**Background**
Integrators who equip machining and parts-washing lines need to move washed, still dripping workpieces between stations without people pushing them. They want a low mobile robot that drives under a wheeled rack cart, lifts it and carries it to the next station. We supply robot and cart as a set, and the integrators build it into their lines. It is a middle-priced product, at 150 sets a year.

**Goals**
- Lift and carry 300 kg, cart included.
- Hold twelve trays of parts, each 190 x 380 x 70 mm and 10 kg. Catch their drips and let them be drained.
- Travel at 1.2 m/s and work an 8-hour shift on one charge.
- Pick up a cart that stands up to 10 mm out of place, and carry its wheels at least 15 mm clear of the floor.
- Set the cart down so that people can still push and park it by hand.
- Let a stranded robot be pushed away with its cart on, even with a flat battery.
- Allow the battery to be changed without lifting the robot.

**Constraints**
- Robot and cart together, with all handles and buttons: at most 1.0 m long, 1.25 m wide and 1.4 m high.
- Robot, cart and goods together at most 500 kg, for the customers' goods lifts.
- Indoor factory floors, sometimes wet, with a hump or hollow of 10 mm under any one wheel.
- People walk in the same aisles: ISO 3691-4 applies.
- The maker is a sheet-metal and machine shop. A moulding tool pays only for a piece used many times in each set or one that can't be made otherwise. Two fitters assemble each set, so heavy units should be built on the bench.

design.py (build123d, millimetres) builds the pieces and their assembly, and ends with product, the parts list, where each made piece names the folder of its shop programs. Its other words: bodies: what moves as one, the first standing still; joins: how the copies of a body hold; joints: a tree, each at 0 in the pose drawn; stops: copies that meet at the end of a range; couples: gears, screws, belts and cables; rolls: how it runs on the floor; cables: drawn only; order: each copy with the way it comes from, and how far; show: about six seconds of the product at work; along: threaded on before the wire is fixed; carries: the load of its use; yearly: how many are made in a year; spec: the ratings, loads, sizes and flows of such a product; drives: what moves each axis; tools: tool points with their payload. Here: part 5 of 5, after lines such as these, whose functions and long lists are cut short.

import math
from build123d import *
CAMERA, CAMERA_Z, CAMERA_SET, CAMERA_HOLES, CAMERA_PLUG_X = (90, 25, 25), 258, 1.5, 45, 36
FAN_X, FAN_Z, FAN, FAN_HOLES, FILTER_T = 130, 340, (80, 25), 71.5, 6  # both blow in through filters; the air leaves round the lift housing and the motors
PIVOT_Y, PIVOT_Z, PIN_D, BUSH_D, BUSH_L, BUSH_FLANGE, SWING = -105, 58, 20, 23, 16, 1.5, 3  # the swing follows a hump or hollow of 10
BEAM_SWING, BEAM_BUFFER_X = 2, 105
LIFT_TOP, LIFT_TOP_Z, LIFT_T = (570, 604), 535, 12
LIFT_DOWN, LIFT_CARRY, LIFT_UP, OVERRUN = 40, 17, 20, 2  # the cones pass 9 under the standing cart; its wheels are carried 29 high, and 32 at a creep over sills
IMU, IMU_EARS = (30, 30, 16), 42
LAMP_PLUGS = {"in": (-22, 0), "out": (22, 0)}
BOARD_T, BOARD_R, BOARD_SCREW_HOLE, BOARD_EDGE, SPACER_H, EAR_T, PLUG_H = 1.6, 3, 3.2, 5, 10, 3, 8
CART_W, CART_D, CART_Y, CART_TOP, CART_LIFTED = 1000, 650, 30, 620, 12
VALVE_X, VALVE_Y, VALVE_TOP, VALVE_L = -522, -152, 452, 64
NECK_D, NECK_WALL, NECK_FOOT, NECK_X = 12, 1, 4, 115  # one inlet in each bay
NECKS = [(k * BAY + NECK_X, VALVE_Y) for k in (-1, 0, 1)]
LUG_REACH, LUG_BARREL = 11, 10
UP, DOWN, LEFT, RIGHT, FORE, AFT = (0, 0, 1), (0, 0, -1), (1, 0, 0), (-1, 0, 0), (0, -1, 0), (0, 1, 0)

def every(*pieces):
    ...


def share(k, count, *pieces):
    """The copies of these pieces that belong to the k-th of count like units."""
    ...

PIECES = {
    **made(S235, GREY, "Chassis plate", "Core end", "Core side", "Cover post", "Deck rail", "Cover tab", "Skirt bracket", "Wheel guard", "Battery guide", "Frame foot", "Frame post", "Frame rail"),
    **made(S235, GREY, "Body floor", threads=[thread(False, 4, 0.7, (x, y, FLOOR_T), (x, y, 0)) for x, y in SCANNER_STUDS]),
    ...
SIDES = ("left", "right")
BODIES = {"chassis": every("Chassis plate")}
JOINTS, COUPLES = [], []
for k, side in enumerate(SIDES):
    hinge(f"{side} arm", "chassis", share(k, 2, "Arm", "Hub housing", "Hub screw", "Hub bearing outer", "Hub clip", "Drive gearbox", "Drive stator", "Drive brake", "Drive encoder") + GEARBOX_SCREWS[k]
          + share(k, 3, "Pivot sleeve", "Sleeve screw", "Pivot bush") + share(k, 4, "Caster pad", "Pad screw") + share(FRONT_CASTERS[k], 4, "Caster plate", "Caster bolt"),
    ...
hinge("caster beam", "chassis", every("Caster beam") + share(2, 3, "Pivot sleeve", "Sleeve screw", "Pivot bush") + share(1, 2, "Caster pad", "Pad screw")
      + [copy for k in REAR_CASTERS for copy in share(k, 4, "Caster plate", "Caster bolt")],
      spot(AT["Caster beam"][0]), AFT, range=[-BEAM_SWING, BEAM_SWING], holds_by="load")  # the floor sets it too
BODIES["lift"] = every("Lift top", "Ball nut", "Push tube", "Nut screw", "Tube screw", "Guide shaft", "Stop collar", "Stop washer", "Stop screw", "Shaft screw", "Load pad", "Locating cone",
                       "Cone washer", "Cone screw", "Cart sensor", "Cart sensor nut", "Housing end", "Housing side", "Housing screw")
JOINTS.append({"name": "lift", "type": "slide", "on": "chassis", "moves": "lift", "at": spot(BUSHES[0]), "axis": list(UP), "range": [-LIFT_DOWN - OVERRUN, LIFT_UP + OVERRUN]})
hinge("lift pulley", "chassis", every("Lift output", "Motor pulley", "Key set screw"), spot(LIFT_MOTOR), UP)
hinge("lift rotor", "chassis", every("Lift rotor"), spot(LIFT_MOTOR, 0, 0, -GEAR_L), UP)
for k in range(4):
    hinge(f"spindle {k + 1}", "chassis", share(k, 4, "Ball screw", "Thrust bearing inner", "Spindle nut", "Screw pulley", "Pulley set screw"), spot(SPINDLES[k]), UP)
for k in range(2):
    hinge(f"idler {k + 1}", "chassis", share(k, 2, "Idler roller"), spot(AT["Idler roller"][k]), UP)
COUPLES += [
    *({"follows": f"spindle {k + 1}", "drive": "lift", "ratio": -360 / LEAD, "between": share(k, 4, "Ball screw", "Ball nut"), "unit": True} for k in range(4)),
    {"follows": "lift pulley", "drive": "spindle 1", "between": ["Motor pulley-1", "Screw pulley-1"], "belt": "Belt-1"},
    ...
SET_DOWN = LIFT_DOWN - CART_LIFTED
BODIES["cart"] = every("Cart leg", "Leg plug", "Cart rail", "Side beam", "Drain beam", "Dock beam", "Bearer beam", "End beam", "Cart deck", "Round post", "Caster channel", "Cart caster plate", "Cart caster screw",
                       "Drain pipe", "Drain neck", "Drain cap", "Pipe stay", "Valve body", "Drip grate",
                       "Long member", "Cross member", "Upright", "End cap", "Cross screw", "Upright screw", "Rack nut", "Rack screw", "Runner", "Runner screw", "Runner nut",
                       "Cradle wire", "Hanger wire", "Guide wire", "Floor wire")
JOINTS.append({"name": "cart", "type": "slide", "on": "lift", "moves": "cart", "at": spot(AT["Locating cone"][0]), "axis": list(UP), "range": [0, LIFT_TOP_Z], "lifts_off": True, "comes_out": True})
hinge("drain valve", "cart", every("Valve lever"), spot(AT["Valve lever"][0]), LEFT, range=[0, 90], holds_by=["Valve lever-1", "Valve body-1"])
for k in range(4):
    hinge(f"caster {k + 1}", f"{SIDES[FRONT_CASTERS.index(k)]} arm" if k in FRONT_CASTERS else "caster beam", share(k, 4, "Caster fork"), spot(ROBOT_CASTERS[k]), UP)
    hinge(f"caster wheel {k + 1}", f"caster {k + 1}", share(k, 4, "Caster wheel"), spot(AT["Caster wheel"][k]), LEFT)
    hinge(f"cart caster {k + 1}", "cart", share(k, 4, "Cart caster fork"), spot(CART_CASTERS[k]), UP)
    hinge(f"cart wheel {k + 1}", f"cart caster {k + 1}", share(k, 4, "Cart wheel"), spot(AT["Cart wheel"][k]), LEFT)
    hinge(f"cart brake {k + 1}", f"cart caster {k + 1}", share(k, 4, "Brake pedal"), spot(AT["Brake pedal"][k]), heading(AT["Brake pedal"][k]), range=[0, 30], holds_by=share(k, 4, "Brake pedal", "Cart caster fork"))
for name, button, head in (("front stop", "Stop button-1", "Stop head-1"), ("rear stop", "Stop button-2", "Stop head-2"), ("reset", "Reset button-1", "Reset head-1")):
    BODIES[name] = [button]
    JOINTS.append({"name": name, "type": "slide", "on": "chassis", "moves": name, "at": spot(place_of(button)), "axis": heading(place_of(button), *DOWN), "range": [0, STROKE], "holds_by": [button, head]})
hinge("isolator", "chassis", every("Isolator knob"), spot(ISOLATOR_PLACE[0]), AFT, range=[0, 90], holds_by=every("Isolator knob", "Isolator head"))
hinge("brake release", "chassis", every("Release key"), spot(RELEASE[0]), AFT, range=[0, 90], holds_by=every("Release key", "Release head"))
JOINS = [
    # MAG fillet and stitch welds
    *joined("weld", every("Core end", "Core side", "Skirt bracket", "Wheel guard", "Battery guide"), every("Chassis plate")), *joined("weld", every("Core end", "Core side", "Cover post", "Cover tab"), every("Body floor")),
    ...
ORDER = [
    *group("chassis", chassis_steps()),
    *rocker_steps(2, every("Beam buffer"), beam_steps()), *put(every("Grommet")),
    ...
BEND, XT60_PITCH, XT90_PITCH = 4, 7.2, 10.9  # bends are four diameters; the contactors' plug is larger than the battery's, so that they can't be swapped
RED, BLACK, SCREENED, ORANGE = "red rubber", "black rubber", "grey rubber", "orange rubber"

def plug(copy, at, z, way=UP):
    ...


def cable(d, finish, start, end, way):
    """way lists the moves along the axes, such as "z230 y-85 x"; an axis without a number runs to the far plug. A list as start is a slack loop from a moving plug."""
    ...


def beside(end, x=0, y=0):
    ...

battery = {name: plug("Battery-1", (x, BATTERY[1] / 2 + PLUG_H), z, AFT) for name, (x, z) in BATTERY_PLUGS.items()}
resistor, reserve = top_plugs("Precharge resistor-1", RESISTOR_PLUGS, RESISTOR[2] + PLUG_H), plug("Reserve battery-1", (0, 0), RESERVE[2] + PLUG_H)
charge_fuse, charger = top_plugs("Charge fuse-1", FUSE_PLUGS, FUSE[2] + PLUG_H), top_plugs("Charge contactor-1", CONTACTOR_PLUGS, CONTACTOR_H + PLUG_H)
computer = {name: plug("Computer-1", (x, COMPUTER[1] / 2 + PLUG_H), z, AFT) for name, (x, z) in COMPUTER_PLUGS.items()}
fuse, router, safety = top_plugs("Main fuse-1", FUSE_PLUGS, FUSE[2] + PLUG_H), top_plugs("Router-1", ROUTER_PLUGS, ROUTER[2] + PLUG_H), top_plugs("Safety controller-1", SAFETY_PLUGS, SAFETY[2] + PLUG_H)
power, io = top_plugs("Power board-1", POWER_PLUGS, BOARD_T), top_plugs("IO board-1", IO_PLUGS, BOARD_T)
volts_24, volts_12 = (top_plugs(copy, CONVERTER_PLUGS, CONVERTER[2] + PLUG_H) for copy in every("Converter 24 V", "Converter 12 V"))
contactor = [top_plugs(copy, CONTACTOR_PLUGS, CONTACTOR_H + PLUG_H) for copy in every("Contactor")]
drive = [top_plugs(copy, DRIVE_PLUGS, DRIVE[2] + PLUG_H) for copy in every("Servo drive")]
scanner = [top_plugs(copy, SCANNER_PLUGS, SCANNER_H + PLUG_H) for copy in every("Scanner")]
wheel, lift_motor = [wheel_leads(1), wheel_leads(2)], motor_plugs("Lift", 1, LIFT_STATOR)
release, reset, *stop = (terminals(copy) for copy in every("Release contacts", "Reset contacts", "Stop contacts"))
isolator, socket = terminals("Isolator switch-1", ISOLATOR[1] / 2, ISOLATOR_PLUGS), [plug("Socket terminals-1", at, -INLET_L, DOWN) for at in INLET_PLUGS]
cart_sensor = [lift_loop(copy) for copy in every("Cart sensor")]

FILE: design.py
lamp = [{name: plug(copy, at, 0, DOWN) for name, at in LAMP_PLUGS.items()} for copy in every("Lamp board")]
dock = [plug(copy, (0, LUG_REACH), -LUG_BARREL, DOWN) for copy in every("Ring lug")]
limit = [plug(copy, (0, 0), -46, DOWN) for copy in every("Limit sensor")]
fan = [plug(copy, (0, FAN[0] / 2), -FAN[1] / 2, AFT) for copy in every("Fan")]
sounder = [plug(copy, (0, 0), -16, DOWN) for copy in every("Sounder")]
antenna = [plug(copy, (0, 16), -4, AFT) for copy in every("Antenna")]
camera, imu = plug("Depth camera-1", (CAMERA_PLUG_X, 0), -PLUG_H, DOWN), plug("Inertial sensor-1", (0, 0), IMU[2] + PLUG_H)

CABLES = [
    # battery circuit, silicone cores of 6 mm2, and the precharge
    cable(6, RED, battery["plus"], fuse["in"], "y364 x240 z256 x z204 y"),
    cable(6, RED, fuse["out"], isolator[0], "z212 y288 x y"),
    cable(6, RED, isolator[1], beside(power["battery"], y=-XT60_PITCH / 2), "z194 x192 y x"),
    cable(6, BLACK, battery["minus"], beside(power["battery"], y=XT60_PITCH / 2), "y364 x192 y x"),
    cable(6, RED, beside(power["contactors"], XT90_PITCH / 2), contactor[0]["in"], "z180 x112 y z232 x"),
    cable(6, RED, contactor[0]["out"], contactor[1]["in"], "z191 xy"),
    cable(6, RED, contactor[1]["out"], beside(power["contactors"], -XT90_PITCH / 2), "z188 x92 y-244 x y"),
    cable(3, RED, beside(contactor[1]["in"], 5), resistor["in"], "z176 y-120 x y"),
    cable(3, RED, beside(contactor[1]["out"], y=-5), resistor["out"], "z196 y-208 x y"),
    # charging, single cores of 4 mm2, and the contactor's coil
    cable(5, RED, dock[0], charger["in"], "y346 x-72 y186 x-212 z184 y z228 x"),
    cable(5, RED, charger["out"], beside(charge_fuse["out"], -3), "z224 x-252 y x"),
    cable(5, RED, socket[0], beside(charge_fuse["out"], 3), "y324 z200 x-196 y x"),
    cable(5, RED, charge_fuse["in"], battery["charge +"], "z y160 x-196 y360 x"),
    cable(5, BLACK, dock[1], battery["charge -"], "y355 x-80 y194 x-200 z152 y240 z y376 x"),
    cable(5, BLACK, socket[1], battery["socket -"], "y328 z y384 x"),
    cable(3, BLACK, charger["coil"], io["charge"], "z216 x-220 z380 y x"),
    # drives: supply and motor 2.5 mm2, encoder, brake
    cable(7, BLACK, power["drive 1"], drive[0]["supply"], "z232 y-308 x y"),
    cable(7, ORANGE, wheel[0]["motor"], drive[0]["motor"], "y-92 x y"),
    cable(5, SCREENED, wheel[0]["encoder"], drive[0]["encoder"], "y-92 z196 y z240 x"),
    cable(4, BLACK, wheel[0]["brake"], io["brake 1"], "y-80 z204 x0 z256 x-216 y-28 z352 y x"),
    cable(7, BLACK, power["drive 2"], drive[1]["supply"], "z240 y-308 x y"),
    cable(7, ORANGE, wheel[1]["motor"], drive[1]["motor"], "xy"),
    cable(5, SCREENED, wheel[1]["encoder"], drive[1]["encoder"], "y-84 z184 x z228 y"),
    cable(4, BLACK, wheel[1]["brake"], io["brake 2"], "y-92 z204 x-76 z248 x-224 y z360 x"),
    cable(7, BLACK, power["drive 3"], drive[2]["supply"], "z248 y-308 x y"),
    cable(7, ORANGE, lift_motor["stator"], drive[2]["motor"], "y124 z352 x-72 y-80 x-220 z240 x y"),
    cable(5, SCREENED, lift_motor["encoder"], drive[2]["encoder"], "y116 z344 x-80 y-44 x-224 z228 y-100 x y"),
    cable(4, BLACK, lift_motor["brake"], io["brake 3"], "y136 x20 z360 y x"),
    # converters, two cores of 1 mm2, and the drives' logic supply
    cable(5, BLACK, power["converter 1"], volts_24["in"], "z192 y-300 x y"),
    cable(5, BLACK, power["converter 2"], volts_12["in"], "z168 y-308 x y"),
    cable(5, BLACK, volts_24["out"], io["supply"], "z200 y-232 x-224 y20 z368 x-148 y x"),
    cable(5, BLACK, volts_24["out 2"], safety["supply"], "z200 x-148 y-268 z326 x-108 y-124 x56 y z412 x"),
    cable(4, BLACK, volts_24["out 3"], drive[2]["logic in"], "z220 x-60 y x"),
    cable(4, BLACK, drive[2]["logic out"], drive[1]["logic in"], "z221 xy"),
    cable(4, BLACK, drive[1]["logic out"], drive[0]["logic in"], "z221 xy"),
    cable(5, BLACK, volts_12["out"], computer["supply"], "z212 y-232 x-224 y-20 z384 y-96 z x"),
    cable(5, BLACK, volts_12["out 2"], router["supply"], "z212 y-224 x-216 y48 z376 x y"),
    # safety circuit
    cable(4, BLACK, safety["contactor 1"], contactor[0]["coil"], "z408 x216 z252 x252 z184 y x"),
    cable(4, BLACK, safety["contactor 2"], contactor[1]["coil"], "z408 y20 x216 z240 y-72 x84 y x"),
    cable(4, SCREENED, safety["torque off 1"], drive[0]["torque off"], "z408 x224 z320 y-80 z252 x y"),
    cable(4, SCREENED, safety["torque off 2"], drive[1]["torque off"], "z408 y60 x224 z220 y-72 x y"),
    cable(4, SCREENED, safety["torque off 3"], drive[2]["torque off"], "z408 x220 y16 z248 y-68 x-72 y x"),
    cable(5, SCREENED, wheel[0]["monitor"], safety["encoder 1"], "y-88 z188 x216 y z416 x"),
    cable(5, SCREENED, wheel[1]["monitor"], safety["encoder 2"], "y-84 z180 x224 z236 y z416 x"),
    cable(4, SCREENED, stop[0][0], beside(safety["stop 1"], y=-4), "z356 x196 y-200 x232 y-116 x z408 y"),
    cable(4, SCREENED, stop[0][1], beside(safety["stop 1"], y=4), "z364 y-332 z328 x264 y-200 x224 y-12 z412 x y"),
    cable(4, SCREENED, stop[1][0], beside(safety["stop 2"], y=-4), "z364 y332 z328 y288 x84 y z408 x"),
    cable(4, SCREENED, stop[1][1], beside(safety["stop 2"], y=4), "z352 y332 x84 y z408 x"),
    cable(5, SCREENED, scanner[0]["safety"], safety["scanner 1"], "z336 y-272 x304 y-200 x224 y z412 x"),
    cable(5, SCREENED, scanner[1]["safety"], safety["scanner 2"], "z320 y316 x68 y z428 x"),
    cable(4, BLACK, limit[0], safety["limit 1"], "x117 y-96 x172 z408 y x"),
    cable(4, BLACK, limit[1], safety["limit 2"], "x109 z328 y-92 x76 z408 x y"),
    cable(4, BLACK, cart_sensor[0], safety["cart 1"], "x z420 y"),
    cable(4, BLACK, cart_sensor[1], safety["cart 2"], "x z424 y"),
    cable(3, BLACK, reset[0], beside(safety["reset"], y=-4), "z336 y288 x88 y52 z412 x y"),
    cable(3, BLACK, reset[1], beside(safety["reset"], y=4), "z356 y332 x80 y z404 x"),
    cable(4, SCREENED, safety["board"], io["safety"], "z412 x84 z376 y x"),
    # brake release, two cores to each contact
    cable(4, BLACK, reserve, io["reserve"], "z316 x-232 z352 y x"),
    cable(4, BLACK, release[0], io["release"], "z364 y280 z316 x-80 z352 y x"),
    cable(4, BLACK, release[1], safety["release"], "z344 y60 z420 x y"),
    # bus and data
    cable(4, SCREENED, safety["drives"], drive[0]["bus in"], "z420 y-72 x216 z228 x12 y x"),
    cable(4, SCREENED, drive[0]["bus out"], drive[1]["bus in"], "z221 xy"),
    cable(4, SCREENED, drive[1]["bus out"], drive[2]["bus in"], "z221 xy"),
    cable(4, SCREENED, drive[2]["bus out"], io["drives"], "z220 x-220 y-24 z352 x-156 y x"),
    cable(4, SCREENED, io["computer"], computer["board"], "z376 y-116 z x"),
    cable(4, SCREENED, battery["bus"], computer["battery"], "y376 x199 y132 x232 y-104 x276 z x"),
    cable(5, SCREENED, router["computer"], computer["router"], "z384 y-92 x-56 z x"),
    cable(4, BLACK, camera, computer["camera"], "y-340 z328 y-288 x-264 y-200 x-212 y-116 x4 z376 x z"),
    cable(4, BLACK, imu, computer["imu"], "z376 x48 z x"),
    cable(5, SCREENED, scanner[0]["data"], router["scanner 1"], "z292 y-212 z336 x216 y-104 x y12 z380 y"),
    cable(5, SCREENED, scanner[1]["data"], router["scanner 2"], "z320 y308 x-88 y z372 x"),
    cable(3, BLACK, antenna[0], router["antenna 1"], "y-336 z332 y-280 x-184 y-200 x-212 y-96 x-88 y z360 x"),
    cable(3, BLACK, antenna[1], router["antenna 2"], "y328 z356 x68 y z384 x"),
    # fans and sounders
    cable(3, BLACK, fan[0], io["fan 1"], "z392 y336 z344 x76 y z372 x"),
    cable(3, BLACK, fan[1], io["fan 2"], "z392 y328 z356 x-76 y x"),
    cable(3, BLACK, sounder[0], io["sounder 1"], "y-364 x103 y-100 z256 y-68 x-216 z376 y x"),
    cable(3, BLACK, sounder[1], io["sounder 2"], "y-370 x111 y-96 z232 x-216 y-16 z356 y x"),
    # lamps of the skirt and of the upper covers: one ring, fed from both ends
    cable(3, BLACK, io["lamps 1"], lamp[7]["in"], "z348 x-216 y80 z188 y188 z x-288 y"),
    cable(3, BLACK, lamp[7]["out"], lamp[0]["in"], "x-284 y-364 x"),
    cable(3, BLACK, lamp[0]["out"], lamp[1]["in"], "y-368 x-72 z48 x122 z x"),
    cable(3, BLACK, lamp[1]["out"], lamp[4]["in"], "y-360 x288 y"),
    cable(3, BLACK, lamp[4]["out"], lamp[5]["in"], "x292 y"),
    cable(3, BLACK, lamp[5]["out"], lamp[2]["in"], "x284 y364 x"),
    cable(3, BLACK, lamp[2]["out"], lamp[3]["in"], "y372 x24 z48 x-24 z x"),
    cable(3, BLACK, lamp[3]["out"], lamp[6]["in"], "y360 x-288 y"),
    cable(3, BLACK, io["lamps 2"], lamp[13]["in"], "z356 x-258 z324 y x-292 z"),
    cable(3, BLACK, lamp[13]["out"], lamp[8]["in"], "x-292 y-244 z332 x-264 y-288 x y-336 z"),
    cable(3, BLACK, lamp[8]["out"], lamp[10]["in"], "y-336 z332 y-288 x264 y-244 x292 z y"),
    cable(3, BLACK, lamp[10]["out"], lamp[11]["in"], "x292 z324 x258 y x292 z"),
    cable(3, BLACK, lamp[11]["out"], lamp[9]["in"], "x292 y244 z332 x264 y288 x y336 z"),
    cable(3, BLACK, lamp[9]["out"], lamp[12]["in"], "y336 z332 y288 x-264 y244 x-292 z y"),
    cable(3, BLACK, lamp[6]["out"], lamp[12]["out"], "x-288 y200 x-208 z184 y x-292 z"),
]

product = {
    "name": "Wonik lifting mobile robot with rack cart",
    "yearly": 150,
    "pieces": PIECES, "bodies": BODIES, "joins": JOINS, "joints": JOINTS, "couples": COUPLES,
    "stops": [stop for k, side in enumerate(SIDES) for stop in ({"joint": f"{side} arm", "at": -SWING, "between": share(k, 2, "Arm", "Droop buffer")},
                                                                {"joint": f"{side} arm", "at": SWING, "between": share(k, 2, "Arm", "Bump buffer")})]
    + [{"joint": "caster beam", "at": at, "between": ["Caster beam-1", buffer]} for at, buffer in zip((BEAM_SWING, -BEAM_SWING), every("Beam buffer"))]
    + [{"joint": "lift", "at": -LIFT_DOWN - OVERRUN, "between": ["Stop collar-1", "Linear bush-1"]}, {"joint": "lift", "at": LIFT_UP + OVERRUN, "between": ["Stop washer-1", "Linear bush-1"]},
       {"joint": "cart", "at": 0, "between": ["Bearer beam-1", "Load pad-1"]}],
    "rolls": {"along": list(FORE), "wheels": [[f"{side} wheel", f"Tyre-{k + 1}"] for k, side in enumerate(SIDES)] + [[f"caster wheel {k}", f"Caster wheel-{k}"] for k in (1, 2, 3, 4)]},
    # Wheels: 1.27 N m x 20 x 0.9 at 143 rpm, 1.2 m/s. Lift: 0.64 N m x 20 on a 5 mm lead gives 12 kN; the drive's current limit holds it to what the belt bears.
    "drives": [*({"joint": f"{side} wheel", "by": share(k, 2, "Drive stator", "Drive rotor"), "rated": 23, "peak": 69, "speed": 860, "brake": True} for k, side in enumerate(SIDES)),
               {"joint": "lift", "by": every("Lift stator", "Lift rotor"), "rated": 6500, "peak": 9000, "speed": 12, "brake": True}],
    "tools": [{"on": "Lift top-1", "at": [0, 0, LIFT_TOP_Z], "payload_kg": 300}],
    "carries": [{"on": ["Lift top-1"], "newtons": 2950}],  # of which the cart is 99 kg; each carrier takes 10 kg, and the deck the rest
    "cables": CABLES,
    "order": ORDER,
    "show": [{"move": {"lift": -CART_LIFTED}, "seconds": 0.5}, {"move": {"lift": -LIFT_DOWN, "cart": SET_DOWN}, "seconds": 0.8, "steady": True}, {"light": True, "seconds": 0.3},
             {"move": {"lift": -CART_LIFTED, "cart": 0}, "seconds": 0.8, "steady": True}, {"move": {"lift": LIFT_UP}, "seconds": 1.2}, {"move": {"lift": LIFT_CARRY}, "seconds": 0.4}, {"move": {"roll": 700}, "seconds": 2.2},
             {"move": {"lift": -CART_LIFTED}, "seconds": 1.2}],
    "spec": {"grams": 230000, "volts": 48, "watts": 210, "run_hours": 8,
             "flows": [{"of": "water", "bar": 0, "in": [*NECKS[-1], CART_TOP - 3], "out": [VALVE_X, VALVE_Y, VALVE_TOP - VALVE_L - 20], "open": {"drain valve": 0}, "bore": NECK_D - 2 * NECK_WALL}]},
}
